Builders and rebuilders of an air-cooled 45° V-twin motorcycle engine need a crankshaft assembly: crank, flywheels and both connecting rods, ready to close between the crankcase halves. Few of them can align a crank, so it must arrive as one trued unit. Turning clockwise as seen from the right, it drives the primary chain on the left, and the balancers, oil pump and cams on the right. Firings come 315° and 405° apart, and the engine must run smoothly across the longer gap. Oil comes at 3 bar in running, but is late at cold starts and weak at hot idle.

It is a mid-priced product. The maker forges and machines engine parts, buys rolling elements, and can only grind hardened surfaces. Each crank can have a few minutes of skilled setting.

Positions are in mm from the cylinders' plane.

| Item | Target or limit |
|---|---|
| Yearly volume | 40,000 |
| Cylinders | One plane; both strokes 111.1 ± 0.1 mm |
| Rods | 195 mm centres, 23.55 mm piston pins |
| Each piston | 40 kN gas load, 0.6 kg, 5,500 rpm |
| Firing torque | 1,000 N·m peaks |
| Shaft alignment | Holds to 2,500 N·m |
| Flywheel inertia | At least 0.05 kg·m² |
| Chamber | 235 mm diameter |
| Mass | At most 20 kg |
| Balance | Half the reciprocating mass; balancers take the rest |
| Case bearings | Rollers on 42 mm tracks: right 76–99, left 57.7–80.7 |
| Right shaft | 21-tooth 05B chain at 70.6; 25 mm pump drive; 22 mm cam bush, oil at 143; 17.5 mm cam sprocket, M8; end at 167 |
| Left shaft | 32 mm seal spacer and the engine's outer thrust washer to 105; ANSI B92.1 spline, 1 1/4 in, 29 teeth; M14; end at 167 |
| Ignition signal | Left side: 32 places, two missing |
| Jammed balancer | Must not break its 4.4 kN chain |

The designer's answer:

## What the pistons ask

Gas pushes each rod with 40 kN. At 5,500 rpm (576 rad/s) the piston also pulls: 0.6 × 0.0556 × 576² × 1.285 = 14.2 kN. I use 15 kN, since the rod's own small end adds to it. Firing torque peaks at 1,000 N·m, but the shafts must stay in line to 2,500 N·m. That second figure governs the crank's joints.

## Two rods in one plane

| Choice | Taken | Alternative | Why it loses |
|---|---|---|---|
| Rods | One forked, one plain blade inside it | Side by side | Two 19 mm eyes put the cylinders at least 19 mm out of plane |
| | | Second rod hinged on the first | Its hinge lies off the crankpin, so the strokes differ |
| Crank | Built up, one-piece rods | One forging, split rods | An M8 cap bolt in a 12.65 mm fork arm leaves 2.3 mm each side, and the joint crosses the roller track |
| Big end | Caged rollers | Plain bearing | 40,000/(42.4 × 19) = 50 MPa on a film that is weak at hot idle |
| Pin joint | Straight press fit | Taper and nut | At a 1:10 taper, 0.01 mm on diameter moves the wheel 0.1 mm, against 0.36 mm of fork side play |
| Shafts | Forged with the wheels | Pressed into discs | Two more joints that can slip or run out |

The rods spread 45° ± 12.5° in running, so 32.5° to 57.5°. The blade meets the fork's crotch at 29°, which leaves 3.5°.

## A pin held by friction alone

The pin is 42.4 mm and the wheels' holes are 42.22 mm. Each fit grips over about 25 mm. I estimate a mean pressure of 295 MPa. At a friction of 0.16 the joint holds 0.16 × 295 × π × 42.4² × 25/2 = 3,300 N·m.

Bare steel at 0.10 would hold 2,100 N·m and miss the target, so the pin's ends get a nickel and grit coating. A 36 mm pin at the same pressure and length would hold only 2,400 N·m.

Under 40 kN from the blade, taken as simply supported between the wheels, the pin bends at 401,000/7,390 = 54 MPa. Strength in bending is no issue.

## Rollers, cages and side play

Eighteen 5 × 15.8 mm rollers carry the blade. Their static rating is 44 × (1 − 5/47.4) × 18 × 15.2 × 5 = 54 kN. The fork has two rows of eighteen 5 × 10 mm rollers, rated at 67 kN.

The rods' eyes guide the cages with 0.2 mm of play on diameter. Lips on the bars keep rollers from dropping inward while the pin is absent.

The blade has 0.3 mm of side play in the fork's 19.3 mm slot. The fork has 48 − 44.6 − 2 × 1.52 = 0.36 mm between its washers.

## Rods that pass the counterweights

Each shank is a 16 mm thick I-section with a 6 mm web. It passes the counterweights with 2.5 mm on each side when centred. Near the small end it has about 170 mm², so 40 kN gives 240 MPa on average. Toward the big end the web thickens in an R40 sweep, so the section has no step.

The piston pin runs directly in the hardened 23.57 mm bore. The small end tapers to about 10 mm at its top, so that splashed oil reaches the pin.

## Wheels: inertia and balance

Each disc is about 5.2 kg. The pair gives 2 × ½ × 5.2 × 0.103² = 0.055 kg·m² before the sensor slots are cut, and the counterweights bring the total to about 0.07. Wheels scaled to 180 mm would give about 0.04, so I take 210 mm.

A 150° counterweight on each inner face lies opposite the pin. Three drillings, set by the balancing machine, trim each wheel.

## Oil to three roller rows

Oil enters the right shaft at the cam bush and runs along its axis. A 4 mm drilling, slanted at 32°, leads it into the hollow pin. That slant lets the drill's chuck pass the far edge of the pin hole. Three 2 mm outlets, one for each row, open on the pin's leading side, away from the gas load. An 8 mm countersunk inlet accepts a pin pressed in 5° off. Until oil arrives at a cold start, the rollers run on what clings to them; how long they can do so is to be tested.

## What hangs on the shafts

The balancer sprocket is pressed on 0.03 mm tight with no key, so that it can slip if a balancer jams. Two dots on its teeth point to a dimple in the wheel and show any slip.

Separate races make the 42 mm bearing tracks. On the left, a washer trapped behind the race takes end thrust one way. The engine's outer washer takes it the other way.

The output spline is hobbed, and the hob runs out in a smooth 28.1 mm cove. There, 1,000 N·m gives 16 × 10⁶/(π × 28.1³) = 230 MPa of shear.

## Making 40,000 a year

| Piece | Material | Process and what it asks |
|---|---|---|
| Two flywheels | 42CrMo4 | Forge, quench and temper, machine, induction harden the shaft, grind; draft, generous fillets, 60° centres |
| Crankpin | 16MnCr5 | Turn, drill, carburise, grind, coat the ends; oil holes chamfered before hardening |
| Two rods | 16MnCr5 | Forge, machine, carburise, grind; drafted ribs parted at mid-thickness |
| Three cages | 42CrMo4 | Turn from tempered tube, cut windows, copper plate |
| Two pin plugs | C10C | Cold form, grind outside; even wall, round corners |
| Three washers | Spring steel | Blank from strip, harden, grind both faces |
| Sprocket | 16MnCr5 | Turn, mill teeth, carburise, grind the bore |
| Two races | 100Cr6 | Turn from tube, harden, grind |

Rollers, the DIN 471 circlip and the 8 mm ball that closes the oilway are bought.

## Closing the crank round its rods

1. Press the ball and then the crankpin into the right wheel, with the oil holes in line.
2. Load the cages with greased rollers. Fit the wide cage in the blade, nest the blade in the fork, and add the narrow cages.
3. Slide on a washer, the rod set and the second washer.
4. Press on the left wheel in an aligning fixture, onto feelers that set the side play.
5. Press in the pin plugs and true the shafts between centres.
6. Fit the sprocket, right race and circlip, then the left washer and race.

## Check against the brief

| Target | Verdict |
|---|---|
| 40,000 a year | Processes suit it; not costed |
| Cylinders and stroke | Met: one plane, 111.125 mm |
| Rods | Met: 195 mm, 0.02 mm play on the piston pin |
| Piston load | Static strength met for shanks, pin and rollers by the sums above; the rods' eyes and the fork's crotch reach an estimated 365 MPa at most, against a core yield of 635; these and fatigue to be tested |
| Firing torque | Static strength met: 230 MPa at the cove, against a shear yield of about 0.577 × 850 = 490; pin joint 3,300 N·m by estimate; fatigue at the cove and the spline's roots has still to be worked out |
| Alignment to 2,500 N·m | To be tested: it rests on the coating's friction. The cove would also see 574 MPa, above the core's 490, so the hardened case must run through it, and its depth there must be set before release |
| Inertia | Met: about 0.07 kg·m² |
| Chamber | Met: 210 mm wheels leave 12.5 mm all round |
| Mass | Met: 17.5 kg |
| Balance | Designed for half; to be tested on the balancing machine |
| Bearings and both shafts | Met: seats, tracks and ends at the given places |
| Ignition signal | Met: 30 teeth on 32 places |
| Jammed balancer | Missed: the sprocket may hold an estimated 181 N·m, or 6.7 kN in the chain |

Before release, the sprocket's hold on the shaft must be changed so that it always slips below 4.4 kN × 26.8 mm = 118 N·m, yet carries the balancers' peak torque, which has still to be worked out. The model doesn't have this change yet: its sprocket is still the plain press fit described above. Merely a looser sprocket would bring its lowest grip nearer to the torque that the balancers need.

The heavy pin fit has its price too. I estimate 775 MPa in the wheel round the pin, against a yield of about 850, so the forging's heat treatment is critical. That margin is too thin for an estimate: the tightest fit with the running loads added must be worked out against the lowest yield, and the fit or the steel changed if it fails. Pressing also tilts the shafts, by an estimated 0.07 to 0.11 mm of runout, so truing can't be skipped. Whether it fits the few minutes allowed for each crank must be timed on the first ones. The rods are captive, and a worn big end means pressing the crank apart. The piston pins depend on splash alone.

design.py (build123d, millimetres) builds the pieces and their assembly, and ends with product, the parts list, where each made piece names the folder of its shop programs. Its other words: bodies: what moves as one, the first standing still; joins: how the copies of a body hold; joints: a tree, each at 0 in the pose drawn; holds_by: the pair that keeps a setting, or hand, or load; flexible: thin and springy; stops: copies that meet at the end of a range; order: each copy with the way it comes from, and how far; show: about six seconds of the product at work; stands: false if it is held, hung or bolted down; hosted: borne by the machine named in part_of; part_of: the larger machine; yearly: how many are made in a year; spec: the ratings, loads, sizes and flows of such a product; tolerances: datums, sizes and fits that matter, by piece.

FILE: design.py
"""Pressed-up flywheel crankshaft of a 45 degree V-twin, with fork-and-blade rods on caged rollers."""
import math

from build123d import *


# Crank. Heights (Z) run along the shafts from the plane of the rods, and the crankpin lies at +x.
STROKE = 4.375 * 25.4
THROW = STROKE / 2
VEE = 45  # between the cylinders
CHAMFER = 0.5

# Both flywheels
WHEEL_D, TIP_Z = 210, 167
FACE_D, FACE_Z = 193, 51  # turned outer face
BAND_D, BAND_Z, RIM_Z = 196, 49.5, 46  # bevel round the face, left as forged
BOSS_D, BOSS_FILLET, SHAFT_FILLET = 50, 2.5, 0.8
PIN_D = 42.4
PIN_HOLE_D = PIN_D - 0.18  # heavy press fit: holds 3300 N m at a friction of 0.16
BORE_D = 32  # of the inner races
RACE_FIT = 0.02  # press fit, m5
SEAT_D = BORE_D + RACE_FIT
SEAT_LEAD, RELIEF, RELIEF_W = 4, 0.3, 3
BACK_Z = 31  # inner face, where the dies part
PAD_D, PAD_Z = 68, 24  # thrust pad round the pin
WEIGHT_R, WEIGHT_Z, WEIGHT_ANGLE = 96, 10.5, 150  # balances all rotating and half the reciprocating mass
WEIGHT_CLEAR = 72  # radius about the pin that the fork sweeps
WEIGHT_CORNER, WEIGHT_DRAFT = 16, 15
BALANCE_D, BALANCE_R, BALANCE_ANGLES = 16, 72, (145, 180, 215)  # drillings in the counterweight
BALANCE_DEPTH = 9  # on average: the balancing machine sets each one
WHEEL_DRAFT, WHEEL_EDGE, WHEEL_FILLET = 5, 3, 5
RIM_STOCK, PAD_STOCK = 3, 2  # turned off the forging

# Pinion flywheel
NOTCH_AT, NOTCH_ANGLE, NOTCH_MOUTH = 149.5, 26.5, 29.5
NOTCH_R, NOTCH_CORNER, NOTCH_LIP = 102, 2, 7
BOSS_Z, LAND_Z = 59, 104
SPROCKET_BORE = 34
SPROCKET_SEAT_D = SPROCKET_BORE + 0.03  # graded press fit alone, so that it can slip if a balancer jams
PUMP_D, PUMP_Z, PUMP_FILLET = 25, 135, 1.5
PUMP_FLATS, PUMP_FLATS_Z = 22.5, 114  # drive the oil pump
JOURNAL_D, JOURNAL_Z, JOURNAL_CONE = 22, 158, 3  # runs in the cam plate's bush
NOSE_D, NOSE_FLAT = 17.5, 7  # carries and times the cam sprocket
MOUTH_D, MOUTH_DEPTH, CENTRE_W = 10, 3, 1
CENTRE_DEPTH = CENTRE_W / math.tan(math.radians(30))  # both shafts end in 60 degree centres, for grinding and truing
MARK_D, MARK_R = 3, 90  # timing dimple in the face, in line with the crankpin
NOSE_THREAD, NOSE_DRILL, NOSE_THREAD_DEPTH = 8, 6.8, 17  # ISO M8; the cam sprocket's bolt closes the oilway

# Oilways
OILWAY_D, OILWAY_Z = 7.8, 100
BALL_D, BALL_SEAT_D, BALL_SEAT_DEPTH, BALL_SUNK = 8, 7.94, 8, 0.5  # plugs the inner end
OIL_D, INLET_Z, FEED_Z = 4, 143, 33
FEED_SLANT = 32  # steep enough for the drill's chuck to pass the pin hole's far edge
PILOT_D, PILOT_DEPTH = 6, 3  # seats the feed's drill on the slanting wall
OUTLET_D = 2  # one for each row of rollers, on the pin's leading side, which carries no gas load
PIN_INLET_D = 8  # countersunk, so that it meets the wheel's feed with the pin 5 degrees off
OIL_EDGE = 0.3  # chamfer where an oil hole opens in a running face
FEED_AT = (THROW - PIN_HOLE_D / 2, 0, FEED_Z)
FEED_WAY = (-math.cos(math.radians(FEED_SLANT)), 0, math.sin(math.radians(FEED_SLANT)))
FEED_DEPTH = -FEED_AT[0] / FEED_WAY[0]

# Drive flywheel
SHOULDER_Z = 56
COLLAR_D, COLLAR_H, COLLAR_FILLET = 36, 1.7, 0.5  # the main thrust washer floats on it
COLLAR_Z = SHOULDER_Z + COLLAR_H
SPACER_D, SPACER_Z = BORE_D - 0.02, 105  # g6, for the engine's seal spacer and the outer washer that takes the other thrust
SPLINE_MODULE, SPLINE_TEETH, SPLINE_ANGLE = 25.4 / 24, 29, 30  # 1 1/4 in output spline, ANSI B92.1, 24/48 pitch, side fit
SPLINE_Z, SPLINE_PLAY = 115, 0.09  # the play comes off each tooth's thickness
SPLINE_D = SPLINE_MODULE * (SPLINE_TEETH + 1)
SPLINE_ROOT_D = 28.25  # hobbed 0.16 deeper than a rolled root
COVE_D, COVE_Z, COVE_FILLET, COVE_RAMP = 28.1, 111, 8, 25  # the hob runs out in a smooth cove at the spline's root
DRIVE_THREAD, DRIVE_DRILL, DRIVE_THREAD_DEPTH, DRIVE_DRILL_DEPTH = 14, 12, 30, 42  # ISO M14
SENSOR_PLACES, SENSOR_MISSING, SENSOR_GAP_AT = 32, 2, 90
SENSOR_SLOT, SENSOR_ROOT_R, SENSOR_Z, SENSOR_FILLET = 12.7, 97.5, 37, 0.762
SENSOR_STEP = 360 / SENSOR_PLACES
SENSOR_SLOT_R = SENSOR_ROOT_R + SENSOR_SLOT / 2

# Crankpin and its plugs
PIN_BORE = 22
PIN_WAIST = 14  # a thick wall between the plugs stiffens the fits
PIN_LEAD, PIN_LEAD_ANGLE = 0.3, 15
PLUG_D = PIN_BORE + 0.06  # press fit
PLUG_SUNK, PIP_D, PIP_H = 2, 5, 3
PLUG_H, PLUG_WALL, PLUG_CORNER = 9, 2, 1
WAIST_Z = FACE_Z - PLUG_SUNK - PLUG_H  # the plugs seat on this shoulder

# Big-end bearing
ROLLER_D, ROLLERS, ROLLER_EDGE = 5, 18, 0.3
LONG_ROLLER, SHORT_ROLLER = 15.8, 10  # ISO 3096 and DIN 5402
RADIAL_PLAY, WINDOW_PLAY = 0.02, 0.15  # the rollers are graded to suit pin and rod
BIG_BORE = PIN_D + 2 * ROLLER_D + RADIAL_PLAY
ROLLER_CIRCLE = (PIN_D + BIG_BORE) / 2
WINDOW_ANGLES = [n * 360 / ROLLERS for n in range(ROLLERS)]
WIDE_CAGE, NARROW_CAGE, CAGE_BORE, CAGE_EDGE = 19, 12.6, 43.6, 0.2
CAGE_D = BIG_BORE - 0.2  # rides in the rod's eye
CAGE_WAIST, CAGE_FILLET, LIP_GAP = 45.4, 1, 4.75  # lips on the bars' sunk middles keep the rollers from dropping inward, and run clear of them
WASHER_T, ROD_WASHER_D, WASHER_PLAY = 1.52, 64, 0.5

# Rods: the big end lies at the origin and the small end at +x
ROD_L = 195
SMALL_EYE_D, SMALL_BORE, SMALL_BLEND = 32, 23.57, 25  # runs on a 0.927 in piston pin with 0.024 of play
SMALL_W, SMALL_TOP_W = 23, 10  # tapered, so that splash oil reaches the piston pin
SMALL_RAMP, SMALL_PEAK = 18, 11.5  # before the small end's centre
SHANK_ROOT_W, SHANK_TIP_W, SHANK_T = 24, 14, 16  # widths as run on to the two centres
ROD_DRAFT, ROD_EDGE, RAMP_R = 6, 2, 8
RECESS_END, RECESS_ROOT_W, RECESS_TIP_W = 170.5, 12.5, 7
RECESS_DRAFT, RECESS_FILLET, RECESS_EDGE, WEB_T = 15, 2, 1, 6
RUNOUT_R, RUNOUT_L = 40, 24  # the web thickens in a long sweep toward the big end
BIG_EYE_D, BIG_BLEND = 72, 80
EYE_STOCK, EYE_FLAT = 1.2, 33  # milled off the forged big end
BLADE_W, BLADE_RAMP, BLADE_RECESS = 19, 39, 48
FORK_W, FORK_RAMP, FORK_RECESS, SLOT_W = 44.6, 70, 70, 19.3
SLOT_CUTTER_D, SLOT_PATH_R, SLOT_PATH_END = 125, 50.5, 89  # the cutter's arcs form the crotch
CROTCH_X, CROTCH_FILLET = 45, 4  # its blunt nose, and the radius to both flanks
ROW_Z = (SLOT_W + FORK_W) / 4

# Balancer sprocket for ISO 606 05B chain
TEETH, CHAIN_PITCH, TIP_D, TOOTH_W = 21, 8, 56.5, 2.8
SEATING_R, SEATING_ANGLE, FLANK_R, FLANK_ANGLE = 2.55, 120, 15, 15
TOOTH_BEVEL, TOOTH_BEVEL_H = 0.7, 2.5
SPROCKET_W, HUB_D, HUB_FRONT = 17, 44, 4
HUB_CHAMFER = 1  # clears the shaft's fillet
DOT_D, DOT_R = 1.5, 24.7  # timing dots on the two teeth beside the gap that faces the crankpin
DOT_ANGLES = (-180 / TEETH, 180 / TEETH)
PITCH_R = CHAIN_PITCH / 2 / math.sin(math.pi / TEETH)

# Main bearings
RACE_D, RACE_W = 42, 23
TRACK_D = RACE_D - RACE_FIT * BORE_D / RACE_D  # as ground: it swells to size on its seat
MAIN_WASHER_D = 54
MAIN_WASHER_ON = COLLAR_D + 2 * COLLAR_FILLET  # the washer lies flat outside the collar's fillet
CLIP_T, CLIP_B, CLIP_LUG, CLIP_LUG_W, CLIP_HOLE, CLIP_GAP = 1.5, 3.6, 5.2, 5, 2.5, 4.7  # circlip DIN 471 32 x 1.5
CLIP_GAP_AT = 40
GROOVE_D, GROOVE_W, CLIP_PLAY = 30.3, 1.6, 0.25  # groove to DIN 471
RACE_Z = BOSS_Z + SPROCKET_W
GROOVE_Z = RACE_Z + RACE_W + CLIP_PLAY

PIN_ANGLE, FORK_ANGLE, LEAST_SPREAD = 155.5, 223.5, 29

UP = (Align.CENTER, Align.CENTER, Align.MIN)
DOWN = (Align.CENTER, Align.CENTER, Align.MAX)


def polar(radius, angle):
    return radius * math.cos(math.radians(angle)), radius * math.sin(math.radians(angle))


def turned(points):
    """A solid of revolution about Z from (radius, z) corners; a third number rounds that corner."""
    with BuildPart() as solid:
        with BuildSketch(Plane.XZ) as section:
            Polygon(*[p[:2] for p in points], align=None)
            for r, z, radius in (p for p in points if len(p) == 3):
                fillet(section.vertices().sort_by_distance((r, z, 0))[0], radius)
        revolve(axis=Axis.Z)
    return solid.part


def mirrored(points):
    """A half profile, and on from it its mirror image about z = 0."""
    return points + [(r, -z, *radius) for r, z, *radius in reversed(points)]


def drill_point(d):
    return d / 2 / math.tan(math.radians(59))


def inner_side():
    """Counterweight and thrust pad as forged, on a thin slice of the wheel."""
    with BuildPart() as side:
        with BuildSketch(Plane.XY.offset(BACK_Z)) as weight:
            Circle(WEIGHT_R)
            Polygon((0, 0), *[polar(2 * WEIGHT_R, 180 + k * WEIGHT_ANGLE / 2) for k in (-1, 0, 1)], align=None, mode=Mode.INTERSECT)
            with Locations((THROW, 0)):
                Circle(WEIGHT_CLEAR, mode=Mode.SUBTRACT)
            fillet(weight.vertices(), WEIGHT_CORNER)
        extrude(amount=WEIGHT_Z - BACK_Z, taper=WEIGHT_DRAFT)
        fillet(side.faces().sort_by(Axis.Z)[0].edges(), WHEEL_EDGE)
        with Locations((0, 0, BACK_Z)):
            Cylinder(WEIGHT_R + WHEEL_FILLET, 1, align=UP)
        fillet(side.faces().filter_by(Plane.XY).sort_by(Axis.Z)[1].inner_wires()[0].edges(), WHEEL_FILLET)
        foot = PAD_D / 2 + (BACK_Z - PAD_Z) * math.tan(math.radians(WEIGHT_DRAFT))
        with Locations((THROW, 0)):
            add(turned([(0, PAD_Z - PAD_STOCK), (PAD_D / 2 - PAD_STOCK * math.tan(math.radians(WEIGHT_DRAFT)), PAD_Z - PAD_STOCK, PAD_STOCK),
                        (foot, BACK_Z, WHEEL_FILLET), (foot + WHEEL_FILLET, BACK_Z), (foot + WHEEL_FILLET, BACK_Z + 1), (0, BACK_Z + 1)]))
    return side.part


def notched_rim():
    """The pinion flywheel's outline as forged: drafted, with a notch between rounded lips."""
    floor, mouth = NOTCH_ANGLE / 2, NOTCH_MOUTH / 2
    with BuildPart() as disc:
        with BuildSketch(Plane.XY.offset(BACK_Z)) as plan:
            with BuildLine():
                notch = CenterArc((0, 0), NOTCH_R, NOTCH_AT - floor, 2 * floor)
                rim = CenterArc((0, 0), WHEEL_D / 2 + RIM_STOCK, NOTCH_AT + mouth, 360 - 2 * mouth)
                Line(notch @ 1, rim @ 0)
                Line(rim @ 1, notch @ 0)
            make_face()
            fillet(plan.vertices().sort_by_distance((0, 0, 0))[:2], NOTCH_CORNER)
            fillet(plan.vertices().sort_by_distance((0, 0, 0))[-2:], NOTCH_LIP)
        extrude(amount=FACE_Z - BACK_Z)
        draft(disc.faces().filter_by(Plane.XY, reverse=True), Plane.XY.offset(BACK_Z), WHEEL_DRAFT)
        Cylinder(BAND_D / 2 + 1, 2 * TIP_Z, align=UP)  # all inside the rim is kept
    return disc.part


def face_profile(shoulder):
    """From the rim over the turned face to the top of the boss."""
    return [(WHEEL_D / 2, RIM_Z), (BAND_D / 2, BAND_Z), (FACE_D / 2, FACE_Z), (BOSS_D / 2, FACE_Z, BOSS_FILLET),
            (BOSS_D / 2, shoulder - CHAMFER), (BOSS_D / 2 - CHAMFER, shoulder)]


def relieved(radius, shoulder):
    """The start of a ground seat, undercut at its shoulder."""
    return [(radius - RELIEF, shoulder, SHAFT_FILLET), (radius - RELIEF, shoulder + RELIEF_W / 2), (radius, shoulder + RELIEF_W)]


def pinion_shaft():
    """From the boss to the tip."""
    hub, seat, journal, nose = SPROCKET_SEAT_D / 2, SEAT_D / 2, JOURNAL_D / 2, NOSE_D / 2
    return [*relieved(hub, BOSS_Z), (hub, RACE_Z - SEAT_LEAD), (seat, RACE_Z), (seat, LAND_Z - CHAMFER), (seat - CHAMFER, LAND_Z),
            (PUMP_D / 2, LAND_Z, PUMP_FILLET), (PUMP_D / 2, PUMP_Z), (journal, PUMP_Z + JOURNAL_CONE), (journal, JOURNAL_Z - CHAMFER),
            (journal - CHAMFER, JOURNAL_Z), (nose, JOURNAL_Z, SHAFT_FILLET), (nose, TIP_Z - CHAMFER), (nose - CHAMFER, TIP_Z)]


def drive_shaft(spline_d=SPLINE_D):
    """From the boss to the tip, before the spline is cut."""
    seat, collar, spacer, cove, spline = SEAT_D / 2, COLLAR_D / 2, SPACER_D / 2, COVE_D / 2, spline_d / 2
    ramp = (spline - cove) / math.tan(math.radians(COVE_RAMP))
    return [(collar, SHOULDER_Z, COLLAR_FILLET), (collar, COLLAR_Z), *relieved(seat, COLLAR_Z), (seat, COLLAR_Z + RACE_W - CHAMFER),
            (spacer, COLLAR_Z + RACE_W), (spacer, SPACER_Z), (cove, COVE_Z, COVE_FILLET), (cove, SPLINE_Z, COVE_FILLET),
            (spline, SPLINE_Z + ramp), (spline, TIP_Z - (spline - cove)), (cove, TIP_Z)]


def flywheel(shoulder, shaft):
    """What the two halves share: disc, shaft, counterweight, thrust pad, pin hole and balance drillings."""
    with BuildPart() as wheel:
        add(turned([(0, BACK_Z), (WHEEL_D / 2 - CHAMFER, BACK_Z), (WHEEL_D / 2, BACK_Z + CHAMFER), *face_profile(shoulder), *shaft, (0, TIP_Z)]))
        add(inner_side())
        with Locations((THROW, 0, PAD_Z)):
            Cylinder(PAD_D / 2 + 1, PAD_STOCK, align=DOWN, mode=Mode.SUBTRACT)
            Cylinder(PIN_HOLE_D / 2, FACE_Z, align=UP, mode=Mode.SUBTRACT)
            Cone(PIN_HOLE_D / 2 + CHAMFER, PIN_HOLE_D / 2, CHAMFER, align=UP, mode=Mode.SUBTRACT)
        with Locations(*[(*polar(BALANCE_R, angle), WEIGHT_Z) for angle in BALANCE_ANGLES]):
            add(turned([(0, 0), (BALANCE_D / 2, 0), (BALANCE_D / 2, BALANCE_DEPTH), (0, BALANCE_DEPTH + drill_point(BALANCE_D))]), mode=Mode.SUBTRACT)
    return wheel.part


def make_pinion_flywheel():
    with BuildPart() as wheel:
        add(flywheel(BOSS_Z, pinion_shaft()))
        add(notched_rim(), mode=Mode.INTERSECT)
        with BuildSketch(Plane.XY.offset(GROOVE_Z)):  # circlip groove
            Circle(RACE_D / 2)
            Circle(GROOVE_D / 2, mode=Mode.SUBTRACT)
        extrude(amount=GROOVE_W, mode=Mode.SUBTRACT)
        for x, z, side in ((PUMP_FLATS / 2, PUMP_FLATS_Z, Align.MIN), (-PUMP_FLATS / 2, PUMP_FLATS_Z, Align.MAX), (NOSE_FLAT, JOURNAL_Z, Align.MIN)):
            with Locations((x, 0, z)):
                Box(PUMP_D, PUMP_D, TIP_Z, align=(side, Align.CENTER, Align.MIN), mode=Mode.SUBTRACT)
        thread_end, mouth = TIP_Z - NOSE_THREAD_DEPTH, TIP_Z - MOUTH_DEPTH
        add(turned([(0, BACK_Z), (BALL_SEAT_D / 2, BACK_Z), (BALL_SEAT_D / 2, BACK_Z + BALL_SEAT_DEPTH), (OILWAY_D / 2, BACK_Z + BALL_SEAT_DEPTH),
                    (OILWAY_D / 2, OILWAY_Z), (NOSE_DRILL / 2, OILWAY_Z + drill_point(OILWAY_D - NOSE_DRILL)), (NOSE_DRILL / 2, thread_end),
                    (NOSE_THREAD / 2, thread_end), (NOSE_THREAD / 2, mouth - drill_point(MOUTH_D - NOSE_THREAD)), (MOUTH_D / 2, mouth),
                    (MOUTH_D / 2, TIP_Z - CENTRE_DEPTH), (MOUTH_D / 2 + CENTRE_W, TIP_Z), (0, TIP_Z)]), mode=Mode.SUBTRACT)
        with Locations((MARK_R, 0, FACE_Z)):  # timing dimple
            Cone(0, MARK_D / 2, MARK_D / 2, align=DOWN, mode=Mode.SUBTRACT)
        with Locations(Plane((0, JOURNAL_D / 2, INLET_Z), z_dir=(0, 1, 0))):  # oil inlet in the journal
            CounterSinkHole(OIL_D / 2, OIL_D / 2 + OIL_EDGE, JOURNAL_D / 2, 90)
        with Locations(Plane(FEED_AT, z_dir=FEED_WAY)):  # slanted feed to the crankpin
            add(turned([(0, -PILOT_D), (PILOT_D / 2, -PILOT_D), (PILOT_D / 2, PILOT_DEPTH), (OIL_D / 2, PILOT_DEPTH + drill_point(PILOT_D - OIL_D)),
                        (OIL_D / 2, FEED_DEPTH), (0, FEED_DEPTH)]), mode=Mode.SUBTRACT)
    return wheel.part


def spline_gap():
    """The space between two involute teeth, about +x."""
    pressure = math.radians(SPLINE_ANGLE)
    base = SPLINE_MODULE * SPLINE_TEETH / 2 * math.cos(pressure)
    radii = (SPLINE_ROOT_D / 2, SPLINE_MODULE * SPLINE_TEETH / 2, SPLINE_D / 2 + CHAMFER / 2)
    rolls = [math.acos(base / r) for r in radii]
    space = (math.pi / 2 + SPLINE_PLAY / SPLINE_MODULE) / SPLINE_TEETH
    halves = [math.degrees(space + math.tan(a) - a - math.tan(pressure) + pressure) for a in rolls]
    with BuildSketch() as gap:
        with BuildLine():
            flanks = [ThreePointArc(*[polar(r, side * h) for r, h in zip(radii, halves)]) for side in (1, -1)]
            for end in (0, 1):
                Line(flanks[0] @ end, flanks[1] @ end)
        make_face()
    return gap.sketch


def sensor_slots():
    """The slots between the sensor teeth, and the reference gap where two teeth are missing."""
    count, gap_end = SENSOR_PLACES - SENSOR_MISSING - 1, SENSOR_GAP_AT + SENSOR_MISSING * SENSOR_STEP
    with BuildPart() as slots:
        with BuildSketch(Plane.XY.offset(SENSOR_Z)):
            with PolarLocations(SENSOR_SLOT_R + SENSOR_SLOT / 2, count, gap_end + SENSOR_STEP, count * SENSOR_STEP):
                SlotCenterToCenter(SENSOR_SLOT, SENSOR_SLOT)
            SlotArc(Edge.make_circle(SENSOR_SLOT_R, start_angle=SENSOR_GAP_AT, end_angle=gap_end), SENSOR_SLOT)
        extrude(amount=FACE_Z - SENSOR_Z)
        fillet(slots.edges().group_by(Axis.Z)[0], SENSOR_FILLET)
    return slots.part


def make_drive_flywheel():
    with BuildPart() as wheel:
        add(flywheel(SHOULDER_Z, drive_shaft()))
        with BuildSketch(Plane.XY.offset(SPLINE_Z)):
            with PolarLocations(0, SPLINE_TEETH):
                add(spline_gap())
        extrude(amount=TIP_Z - SPLINE_Z, mode=Mode.SUBTRACT)
        add(sensor_slots(), mode=Mode.SUBTRACT)
        floor, thread_end = TIP_Z - DRIVE_DRILL_DEPTH, TIP_Z - DRIVE_THREAD_DEPTH
        add(turned([(0, floor), (DRIVE_DRILL / 2, floor + drill_point(DRIVE_DRILL)), (DRIVE_DRILL / 2, thread_end), (DRIVE_THREAD / 2, thread_end),
                    (DRIVE_THREAD / 2, TIP_Z - CENTRE_DEPTH), (DRIVE_THREAD / 2 + CENTRE_W, TIP_Z), (0, TIP_Z)]), mode=Mode.SUBTRACT)
    return wheel.part


def plug_seat():
    """From the pin's end face in to its waist, undercut at the shoulder."""
    seat = PIN_BORE / 2
    return [(seat + CHAMFER, FACE_Z), (seat, FACE_Z - CHAMFER), (seat, WAIST_Z + RELIEF_W), (seat + RELIEF, WAIST_Z + RELIEF_W / 2),
            (seat + RELIEF, WAIST_Z, SHAFT_FILLET), (PIN_WAIST / 2, WAIST_Z)]


def make_crankpin():
    lead = PIN_LEAD / math.tan(math.radians(PIN_LEAD_ANGLE))
    end = [(PIN_D / 2, FACE_Z - lead), (PIN_D / 2 - PIN_LEAD, FACE_Z), *plug_seat()]
    with BuildPart() as pin:
        add(turned(mirrored(end)))
        with Locations(Plane((-PIN_D / 2, 0, FEED_Z), z_dir=(-1, 0, 0))):  # oil in
            CounterSinkHole(OIL_D / 2, PIN_INLET_D / 2, PIN_D / 2, 90)
        with Locations(Plane.XZ.offset(PIN_D / 2)), GridLocations(0, ROW_Z, 1, 3):  # oil out
            CounterSinkHole(OUTLET_D / 2, OUTLET_D / 2 + OIL_EDGE, PIN_D / 2, 90)
    return pin.part

def plug_profile(stock=0):
    """A cup with a pip on its floor."""
    outer, inner = PLUG_D / 2 + stock, PLUG_D / 2 - PLUG_WALL
    return [(0, 0), (outer, 0, PLUG_CORNER), (outer, PLUG_H), (inner, PLUG_H), (inner, PLUG_WALL, PLUG_CORNER),
            (PIP_D / 2, PLUG_WALL), (PIP_D / 2, PLUG_WALL + PIP_H, PLUG_CORNER), (0, PLUG_WALL + PIP_H)]


def make_pin_plug():
    return turned(plug_profile())

def recess(start):
    """The room between a shank's flanges: a drafted trough whose floor runs out toward the big end."""
    lean = (SHANK_T - WEB_T) / 2 * math.tan(math.radians(RECESS_DRAFT))
    root, tip = RECESS_ROOT_W / 2 - lean, RECESS_TIP_W / 2 - lean
    slope = math.degrees(math.asin((root - tip) / (RECESS_END - start)))
    with BuildPart() as trough:
        with BuildSketch(Plane.XY.offset(WEB_T / 2)):
            with BuildLine():
                narrow = CenterArc((RECESS_END, 0), tip, slope - 90, 180 - 2 * slope)
                Polyline(narrow @ 1, (start, root), (start, -root), narrow @ 0)
            make_face()
        extrude(amount=SHANK_T, taper=-RECESS_DRAFT)
        with BuildSketch(Plane.XZ), Locations((start + RUNOUT_L - RUNOUT_R, WEB_T / 2)):
            RectangleRounded(ROD_L, 3 * RUNOUT_R, RUNOUT_R, align=(Align.MIN, Align.MIN))
        extrude(amount=SHANK_ROOT_W, both=True, mode=Mode.INTERSECT)
        floor = [edge for face in trough.faces() if face.normal_at().Z < -0.5 for edge in face.edges()]
        fillet([edge for edge in floor if floor.count(edge) == 1 and edge.center().X > start], RECESS_FILLET)
    return trough.part


def rod_forging(eye_width, ramp_end, recess_start):
    """A rod as forged: a drafted I-section shank between two solid eyes, parted at z = 0."""
    eye, shank, top = eye_width / 2 + EYE_STOCK, SHANK_T / 2, ROD_L + SMALL_EYE_D / 2
    with BuildPart() as rod:
        with BuildSketch() as plan:
            Circle(BIG_EYE_D / 2)
            Polygon((0, -SHANK_ROOT_W / 2), (ROD_L, -SHANK_TIP_W / 2), (ROD_L, SHANK_TIP_W / 2), (0, SHANK_ROOT_W / 2), align=None)
            with Locations((ROD_L, 0)):
                Circle(SMALL_EYE_D / 2)
            fillet(plan.vertices().filter_by_position(Axis.X, 0, BIG_EYE_D / 2 - 1), BIG_BLEND)
            fillet(plan.vertices().filter_by_position(Axis.X, ROD_L / 2, ROD_L), SMALL_BLEND)
        extrude(amount=FORK_W / 2 + 2 * EYE_STOCK, taper=ROD_DRAFT)
        with BuildSketch(Plane.XZ) as side:
            Polygon((-BIG_EYE_D, 0), (top + 1, 0), (top + 1, SMALL_TOP_W / 2), (ROD_L - SMALL_PEAK, SMALL_W / 2), (ROD_L - SMALL_RAMP, shank),
                    (ramp_end, shank), (EYE_FLAT, eye), (-BIG_EYE_D, eye), align=None)
            fillet(side.vertices().filter_by_position(Axis.X, 0, ROD_L), RAMP_R)
        extrude(amount=BIG_EYE_D, both=True, mode=Mode.INTERSECT)
        crown = [edge for face in rod.faces() if face.normal_at().Z > 0.5 for edge in face.edges()]
        fillet([edge for edge in crown if crown.count(edge) == 1], ROD_EDGE)
        add(recess(recess_start), mode=Mode.SUBTRACT)
        fillet(rod.faces().filter_by(Plane.XY).sort_by(Axis.Z)[2].inner_wires()[0].edges(), RECESS_EDGE)
        mirror(about=Plane.XY)
    return rod.part


def machined_rod(eye_width, ramp_end, recess_start):
    with BuildPart() as rod:
        add(rod_forging(eye_width, ramp_end, recess_start))
        with Locations(Plane.XY.offset(eye_width / 2), Plane.YX.offset(eye_width / 2)):
            Box(2 * BIG_EYE_D, 2 * BIG_EYE_D, 2 * EYE_STOCK, align=UP, mode=Mode.SUBTRACT)
            Cone(BIG_BORE / 2, BIG_BORE / 2 + CHAMFER, CHAMFER, align=DOWN, mode=Mode.SUBTRACT)
        Hole(BIG_BORE / 2)
        with Locations((ROD_L, 0)):
            Hole(SMALL_BORE / 2)
    return rod.part


def make_blade_rod():
    return machined_rod(BLADE_W, BLADE_RAMP, BLADE_RECESS)


def make_fork_rod():
    """The slot takes the blade's eye; its crotch is the blade's stop on either side."""
    with BuildPart() as rod:
        add(machined_rod(FORK_W, FORK_RAMP, FORK_RECESS))
        with BuildSketch(Plane.XZ):
            RectangleRounded(2 * CROTCH_X, SLOT_W, CROTCH_FILLET)
        extrude(amount=BIG_EYE_D, both=True, mode=Mode.SUBTRACT)
        flank, arc = SLOT_W / 2, SLOT_CUTTER_D / 2
        with Locations(*[polar(SLOT_PATH_R, a) for a in (SLOT_PATH_END, -SLOT_PATH_END)]):
            add(turned([(0, -flank), (arc, -flank, CROTCH_FILLET), (arc, flank, CROTCH_FILLET), (0, flank)]).rotate(Axis.Z, 180), mode=Mode.SUBTRACT)
        with Locations(Plane.XY.offset(flank), Plane.YX.offset(flank)):
            Cone(BIG_BORE / 2 + CHAMFER, BIG_BORE / 2, CHAMFER, align=UP, mode=Mode.SUBTRACT)
    return rod.part


def cage_profile(width, roller):
    """The outside from one end face to the other: two guide lands with a waist between them."""
    land = [(CAGE_D / 2 - CAGE_EDGE, width / 2), (CAGE_D / 2, width / 2 - CAGE_EDGE), (CAGE_D / 2, roller / 4), (CAGE_WAIST / 2, roller / 4, CAGE_FILLET)]
    return mirrored(land)


def cage_window(roller):
    """Corners across and along the cage: full width at the lands, narrower between the lips."""
    side, end, lip = (ROLLER_D + WINDOW_PLAY) / 2, (roller + WINDOW_PLAY) / 2, roller / 4 - CAGE_FILLET
    half = mirrored([(side - CAGE_EDGE, end), (side, end - CAGE_EDGE), (side, lip + CHAMFER), (LIP_GAP / 2, lip)])
    return half + [(-across, along) for across, along in reversed(half)]


def make_cage(width, roller):
    with BuildPart() as cage:
        add(turned([(CAGE_BORE / 2, width / 2), *cage_profile(width, roller), (CAGE_BORE / 2, -width / 2)]))
        with BuildSketch(*[Plane.YZ.rotated((0, 0, angle)) for angle in WINDOW_ANGLES]):
            Polygon(*reversed(cage_window(roller)), align=None)
        extrude(amount=CAGE_D, mode=Mode.SUBTRACT)
    return cage.part


def make_wide_cage():
    return make_cage(WIDE_CAGE, LONG_ROLLER)


def make_narrow_cage():
    return make_cage(NARROW_CAGE, SHORT_ROLLER)


def make_roller(length):
    with BuildPart() as roller:
        Cylinder(ROLLER_D / 2, length)
        fillet(roller.edges().filter_by(GeomType.CIRCLE), ROLLER_EDGE)
    return roller.part


def make_washer(outer, shaft):
    with BuildPart() as washer:
        with BuildSketch():
            Circle(outer / 2)
            Circle((shaft + WASHER_PLAY) / 2, mode=Mode.SUBTRACT)
        extrude(amount=WASHER_T)
    return washer.part


def make_rod_washer():
    return make_washer(ROD_WASHER_D, PIN_D)


def make_main_washer():
    return make_washer(MAIN_WASHER_D, MAIN_WASHER_ON)


def sprocket_profile():
    """The turned blank's outside, from its back to its front."""
    front = SPROCKET_W - HUB_FRONT
    back, hub, tip = front - TOOTH_W, HUB_D / 2, TIP_D / 2
    return [(hub - CHAMFER, 0), (hub, CHAMFER), (hub, back, SHAFT_FILLET), (tip - TOOTH_BEVEL_H, back), (tip, back + TOOTH_BEVEL),
            (tip, front - TOOTH_BEVEL), (tip - TOOTH_BEVEL_H, front), (hub, front, SHAFT_FILLET), (hub, SPROCKET_W - CHAMFER), (hub - CHAMFER, SPROCKET_W)]


def tooth_gap():
    """Flank, roller seat and flank of the gap at +x."""
    with BuildLine() as gap:
        seat = CenterArc((PITCH_R, 0), SEATING_R, 180 - SEATING_ANGLE / 2, SEATING_ANGLE)
        JernArc(seat @ 1, seat % 1, FLANK_R, -FLANK_ANGLE)
        JernArc(seat @ 0, -(seat % 0), FLANK_R, FLANK_ANGLE)
    return Wire(gap.edges())


def make_sprocket():
    bore = SPROCKET_BORE / 2
    with BuildPart() as sprocket:
        add(turned([(bore, HUB_CHAMFER), (bore + HUB_CHAMFER, 0), *sprocket_profile(), (bore + CHAMFER, SPROCKET_W), (bore, SPROCKET_W - CHAMFER)]))
        gap = Face(tooth_gap().close())
        with BuildSketch():
            with PolarLocations(0, TEETH):
                add(gap)
        extrude(amount=SPROCKET_W, dir=(0, 0, 1), mode=Mode.SUBTRACT)
        with Locations(*[(*polar(DOT_R, angle), SPROCKET_W - HUB_FRONT) for angle in DOT_ANGLES]):
            Cone(0, DOT_D / 2, drill_point(DOT_D), align=DOWN, mode=Mode.SUBTRACT)
    return sprocket.part


def make_inner_race():
    with BuildPart() as race:
        with BuildSketch():
            Circle(TRACK_D / 2)
            Circle(BORE_D / 2, mode=Mode.SUBTRACT)
        extrude(amount=RACE_W)
        chamfer(race.edges().filter_by(GeomType.CIRCLE), CHAMFER)
    return race.part


def make_circlip():
    """As sprung into its groove, with the gap at +x."""
    inner, across = GROOVE_D / 2, (CLIP_GAP + CLIP_LUG_W) / 2
    from_axis = (Align.MIN, Align.CENTER)
    with BuildPart() as clip:
        with BuildSketch() as flat:
            with Locations((-0.2 * CLIP_B, 0)):  # the ring thins toward its lugs
                Circle(inner + 0.8 * CLIP_B)
            Rectangle(GROOVE_D, CLIP_GAP + 2 * CLIP_LUG_W, align=from_axis)
            Circle(inner + CLIP_LUG, mode=Mode.INTERSECT)
            Circle(inner, mode=Mode.SUBTRACT)
            Rectangle(GROOVE_D, CLIP_GAP, align=from_axis, mode=Mode.SUBTRACT)
            fillet(flat.vertices().filter_by_position(Axis.Y, 1, inner) + flat.vertices().filter_by_position(Axis.Y, -inner, -1), CHAMFER)
            out = math.sqrt((inner + CLIP_LUG - CLIP_HOLE) ** 2 - across**2)
            with Locations((out, across), (out, -across)):  # for the pliers
                Circle(CLIP_HOLE / 2, mode=Mode.SUBTRACT)
        extrude(amount=CLIP_T)
    return clip.part


def make_ball():
    with BuildPart() as ball:
        Sphere(BALL_D / 2)
    return ball.part


# Places
AXIS_Z = SMALL_EYE_D / 2 - polar(THROW, PIN_ANGLE)[1] - polar(ROD_L, FORK_ANGLE)[1]
CRANK = Pos(0, 0, AXIS_Z) * Rot(90, 0, 0) * Rot(0, 0, PIN_ANGLE)
FLIP = Rot(180, 0, 0)
PIN = CRANK * Pos(THROW, 0, 0)
FORK = PIN * Rot(0, 0, FORK_ANGLE - PIN_ANGLE)
BLADE = FORK * Rot(0, 0, -LEAST_SPREAD)
ROWS = [FORK * Pos(0, 0, z) for z in (ROW_Z, -ROW_Z)]
WINDOWS = PolarLocations(ROLLER_CIRCLE / 2, ROLLERS).locations

if __name__ == "__main__":
    plug, race, washer, cage = make_pin_plug(), make_inner_race(), make_rod_washer(), make_narrow_cage()
    long_roller, short_roller = make_roller(LONG_ROLLER), make_roller(SHORT_ROLLER)
    assembly = Compound(children=[
        CRANK * make_pinion_flywheel(),  # Pinion flywheel-1
        CRANK * FLIP * make_drive_flywheel(),  # Drive flywheel-1
        PIN * make_crankpin(),  # Crankpin-1
        *[side * Pos(0, 0, WAIST_Z) * plug for side in (PIN, PIN * FLIP)],  # Pin plug
        *[side * Pos(0, 0, PAD_Z - WASHER_T) * washer for side in (PIN, PIN * FLIP)],  # Rod washer
        FORK * make_fork_rod(),  # Fork rod-1
        BLADE * make_blade_rod(),  # Blade rod-1
        BLADE * make_wide_cage(),  # Wide cage-1
        *[row * cage for row in ROWS],  # Narrow cage
        *[BLADE * window * long_roller for window in WINDOWS],  # Long roller
        *[row * window * short_roller for row in ROWS for window in WINDOWS],  # Short roller
        CRANK * Pos(0, 0, BOSS_Z) * make_sprocket(),  # Sprocket-1
        CRANK * Pos(0, 0, RACE_Z) * race,  # Inner race-1
        CRANK * FLIP * Pos(0, 0, COLLAR_Z) * race,  # Inner race-2
        CRANK * FLIP * Pos(0, 0, SHOULDER_Z + (COLLAR_H - WASHER_T) / 2) * make_main_washer(),  # Main washer-1
        CRANK * Pos(0, 0, GROOVE_Z) * Rot(0, 0, CLIP_GAP_AT) * make_circlip(),  # Circlip-1
        CRANK * Pos(0, 0, BACK_Z + BALL_SUNK + BALL_D / 2) * make_ball(),  # Oilway ball-1
    ])


def running(turn):
    """Joint values with the crank turned clockwise, both small ends on their cylinders' axes, and the rollers rolling."""
    pin = PIN_ANGLE - turn
    fork, blade = (axis - math.degrees(math.asin(polar(THROW, pin - axis)[1] / ROD_L)) for axis in (90 + VEE / 2, 90 - VEE / 2))
    fork_turn, blade_turn = FORK_ANGLE - fork - turn, fork - blade - LEAST_SPREAD
    orbit = BIG_BORE / (BIG_BORE + PIN_D)  # turns of a cage on the pin to one of its rod
    return {"crank": turn, "fork": fork_turn, "blade": blade_turn,
            "near row": orbit * fork_turn, "far row": orbit * fork_turn, "middle row": orbit * (fork_turn + blade_turn)}


def loaded(cage, place, rollers):
    """A cage, and each roller pushed into its window, onto its lips; grease keeps it there until the rod's eye closes round it."""
    return [{"put": [cage]}] + [{"put": [roller], "from": list((place * window).position - place.position), "travel": 2 * ROLLER_D}
                                for roller, window in zip(rollers, WINDOWS)]


LONG = [f"Long roller-{n + 1}" for n in range(ROLLERS)]
SHORT = [f"Short roller-{n + 1}" for n in range(2 * ROLLERS)]
NEAR, FAR = [0, -1, 0], [0, 1, 0]

product = {
    "name": "V-twin flywheel crankshaft with rods",
    "yearly": 40000,
    "part_of": "V-twin motorcycle engine",
    "stands": False,
    "pieces": {
        # Both wheel forgings are quenched and tempered to 32 HRC before they are turned; the pin's ends have a nickel and grit friction coating
        "Pinion flywheel": {"folder": "pinion_flywheel", "material": "alloy steel 42CrMo4", "finish": "#66645f steel"},
        "Drive flywheel": {"folder": "drive_flywheel", "material": "alloy steel 42CrMo4", "finish": "#66645f steel"},
        "Crankpin": {"folder": "crankpin", "material": "case-hardening steel 16MnCr5", "finish": "#807e76 steel"},
        "Pin plug": {"folder": "pin_plug", "material": "cold-heading steel C10C", "finish": "blackened steel"},
        "Rod washer": {"folder": "rod_washer", "material": "spring steel", "finish": "steel"},
        "Fork rod": {"folder": "fork_rod", "material": "case-hardening steel 16MnCr5", "finish": "blackened steel"},
        "Blade rod": {"folder": "blade_rod", "material": "case-hardening steel 16MnCr5", "finish": "blackened steel"},
        "Wide cage": {"folder": "wide_cage", "material": "alloy steel 42CrMo4", "finish": "copper"},
        "Narrow cage": {"folder": "narrow_cage", "material": "alloy steel 42CrMo4", "finish": "copper"},
        "Long roller": {"bought": "needle roller ISO 3096 5 x 15.8, flat ends", "material": "bearing steel 100Cr6", "finish": "steel"},
        "Short roller": {"bought": "cylindrical roller DIN 5402 5 x 10", "material": "bearing steel 100Cr6", "finish": "steel"},
        "Sprocket": {"folder": "sprocket", "material": "case-hardening steel 16MnCr5", "finish": "#8a7654 steel"},
        "Inner race": {"folder": "inner_race", "material": "bearing steel 100Cr6", "finish": "steel"},
        "Main washer": {"folder": "main_washer", "material": "spring steel", "finish": "steel"},
        "Circlip": {"bought": "shaft circlip DIN 471 32 x 1.5, groove 30.3 x 1.6", "material": "spring steel", "finish": "blackened steel", "flexible": True},
        "Oilway ball": {"bought": "BALL 8"},
    },
    "bodies": {
        # The three washers float between their faces, and the rollers also spin in their windows
        "engine": ["Main washer-1"],
        "crank": ["Pinion flywheel-1", "Drive flywheel-1", "Crankpin-1", "Pin plug-1", "Pin plug-2", "Rod washer-1", "Rod washer-2",
                  "Sprocket-1", "Inner race-1", "Inner race-2", "Circlip-1", "Oilway ball-1"],
        "fork": ["Fork rod-1"],
        "blade": ["Blade rod-1"],
        "near row": ["Narrow cage-1", *SHORT[:ROLLERS]],
        "middle row": ["Wide cage-1", *LONG],
        "far row": ["Narrow cage-2", *SHORT[ROLLERS:]],
    },
    "joins": [
        ["Crankpin-1", "Pinion flywheel-1", "press"], ["Crankpin-1", "Drive flywheel-1", "press"],
        ["Pin plug-1", "Crankpin-1", "press"], ["Pin plug-2", "Crankpin-1", "press"],
        ["Sprocket-1", "Pinion flywheel-1", "press"], ["Oilway ball-1", "Pinion flywheel-1", "press"],
        ["Inner race-1", "Pinion flywheel-1", "press"], ["Inner race-2", "Drive flywheel-1", "press"],
        ["Circlip-1", "Pinion flywheel-1", "snap"],
    ],
    "joints": [
        {"name": "crank", "type": "hinge", "on": "engine", "moves": "crank", "at": CRANK.position, "axis": FAR, "hosted": True, "holds_by": "load"},
        {"name": "fork", "type": "hinge", "on": "crank", "moves": "fork", "at": PIN.position, "axis": FAR, "holds_by": "load"},
        # The blade runs on the crankpin as the fork does; it is counted from the fork, whose crotch ends its swing
        {"name": "blade", "type": "hinge", "on": "fork", "moves": "blade", "at": PIN.position, "axis": FAR,
         "range": [0, 360 - 2 * LEAST_SPREAD], "holds_by": "load"},
        *[{"name": row, "type": "hinge", "on": "crank", "moves": row, "at": PIN.position, "axis": FAR, "holds_by": "load"}
          for row in ("near row", "middle row", "far row")],
    ],
    "stops": [{"joint": "blade", "at": at, "between": ["Blade rod-1", "Fork rod-1"]} for at in (0, 360 - 2 * LEAST_SPREAD)],
    "order": [
        {"put": ["Pinion flywheel-1"]},
        {"put": ["Oilway ball-1"], "from": FAR, "travel": 40},
        {"put": ["Crankpin-1"], "from": FAR, "travel": 50},  # clocked by a peg in an outlet, so that its inlet meets the wheel's feed
        {"put": ["Rod washer-1"], "from": FAR, "travel": 80},
        {"group": "middle row", "steps": loaded("Wide cage-1", BLADE, LONG)},
        {"group": "near row", "steps": loaded("Narrow cage-1", ROWS[0], SHORT[:ROLLERS])},
        {"group": "far row", "steps": loaded("Narrow cage-2", ROWS[1], SHORT[ROLLERS:])},
        {"group": "rods", "steps": [
            {"put": ["Blade rod-1"]},
            {"put": ["@middle row"], "from": NEAR, "travel": 25},
            {"put": ["Fork rod-1"], "from": (FORK * Pos(1, 1, 0)).position - FORK.position, "travel": 100},
            {"put": ["@near row"], "from": NEAR, "travel": 20},
            {"put": ["@far row"], "from": FAR, "travel": 20},
        ]},
        {"put": ["@rods"], "from": FAR, "travel": 80},
        {"put": ["Rod washer-2"], "from": FAR, "travel": 35},
        {"put": ["Drive flywheel-1"], "from": FAR, "travel": 50},  # in an aligning fixture, onto feelers that set the rods' side play
        {"put": ["Pin plug-1"], "from": NEAR, "travel": 20},
        {"put": ["Pin plug-2"], "from": FAR, "travel": 20},
        {"put": ["Sprocket-1"], "from": NEAR, "travel": 120},  # with its two dots toward the wheel's dimple
        {"put": ["Inner race-1"], "from": NEAR, "travel": 100},
        {"put": ["Circlip-1"], "from": NEAR, "travel": 75},
        {"put": ["Main washer-1"], "from": FAR, "travel": 125},
        {"put": ["Inner race-2"], "from": FAR, "travel": 125},
    ],
    # The races have a bearing ring's bore (ISO 492) on m5 seats; the sprocket and its seat are paired from bands about their sizes
    "tolerances": {
        "Pinion flywheel": {"features": [{"at": [SEAT_D / 2, 0, RACE_Z + RACE_W / 2], "size": "h5"},
                                         {"at": [SPROCKET_SEAT_D / 2, 0, BOSS_Z + SPROCKET_W / 2], "size": "js5"}]},
        "Drive flywheel": {"features": [{"at": [SEAT_D / 2, 0, COLLAR_Z + RACE_W / 2], "size": "h5"}]},
        "Inner race": {"features": [{"at": [BORE_D / 2, 0, RACE_W / 2], "size": [-0.012, 0]}]},
        "Sprocket": {"features": [{"at": [SPROCKET_BORE / 2, 0, SPROCKET_W / 2], "size": "JS5"}]},
    },
    "spec": {
        "grams": 17500,
        "size": [None, 2 * TIP_Z, None],
        "mates": [["Pinion flywheel-1", "M8"], ["Drive flywheel-1", "M14"]],
        "loads": [{"joint": "crank", "newton_metres": 1000}]  # peak of a firing; the mean of a cycle is 156
        + [{"on": rod, "newtons": 40000, "at": (place * Pos(ROD_L - SMALL_BORE / 2, 0, 0)).position, "way": place.position - (place * Pos(1, 0, 0)).position}
           for rod, place in (("Fork rod-1", FORK), ("Blade rod-1", BLADE))],
        "flows": [{"of": "oil", "bar": 3, "bore": OUTLET_D, "in": (CRANK * Pos(0, JOURNAL_D / 2 - 1, INLET_Z)).position,
                   "out": (PIN * Pos(0, 1 - PIN_D / 2, 0)).position}],
    },
    "show": [{"move": running(0), "seconds": 1.2}] + [{"move": running(turn), "seconds": 0.14, "steady": True} for turn in range(20, 721, 20)],
}
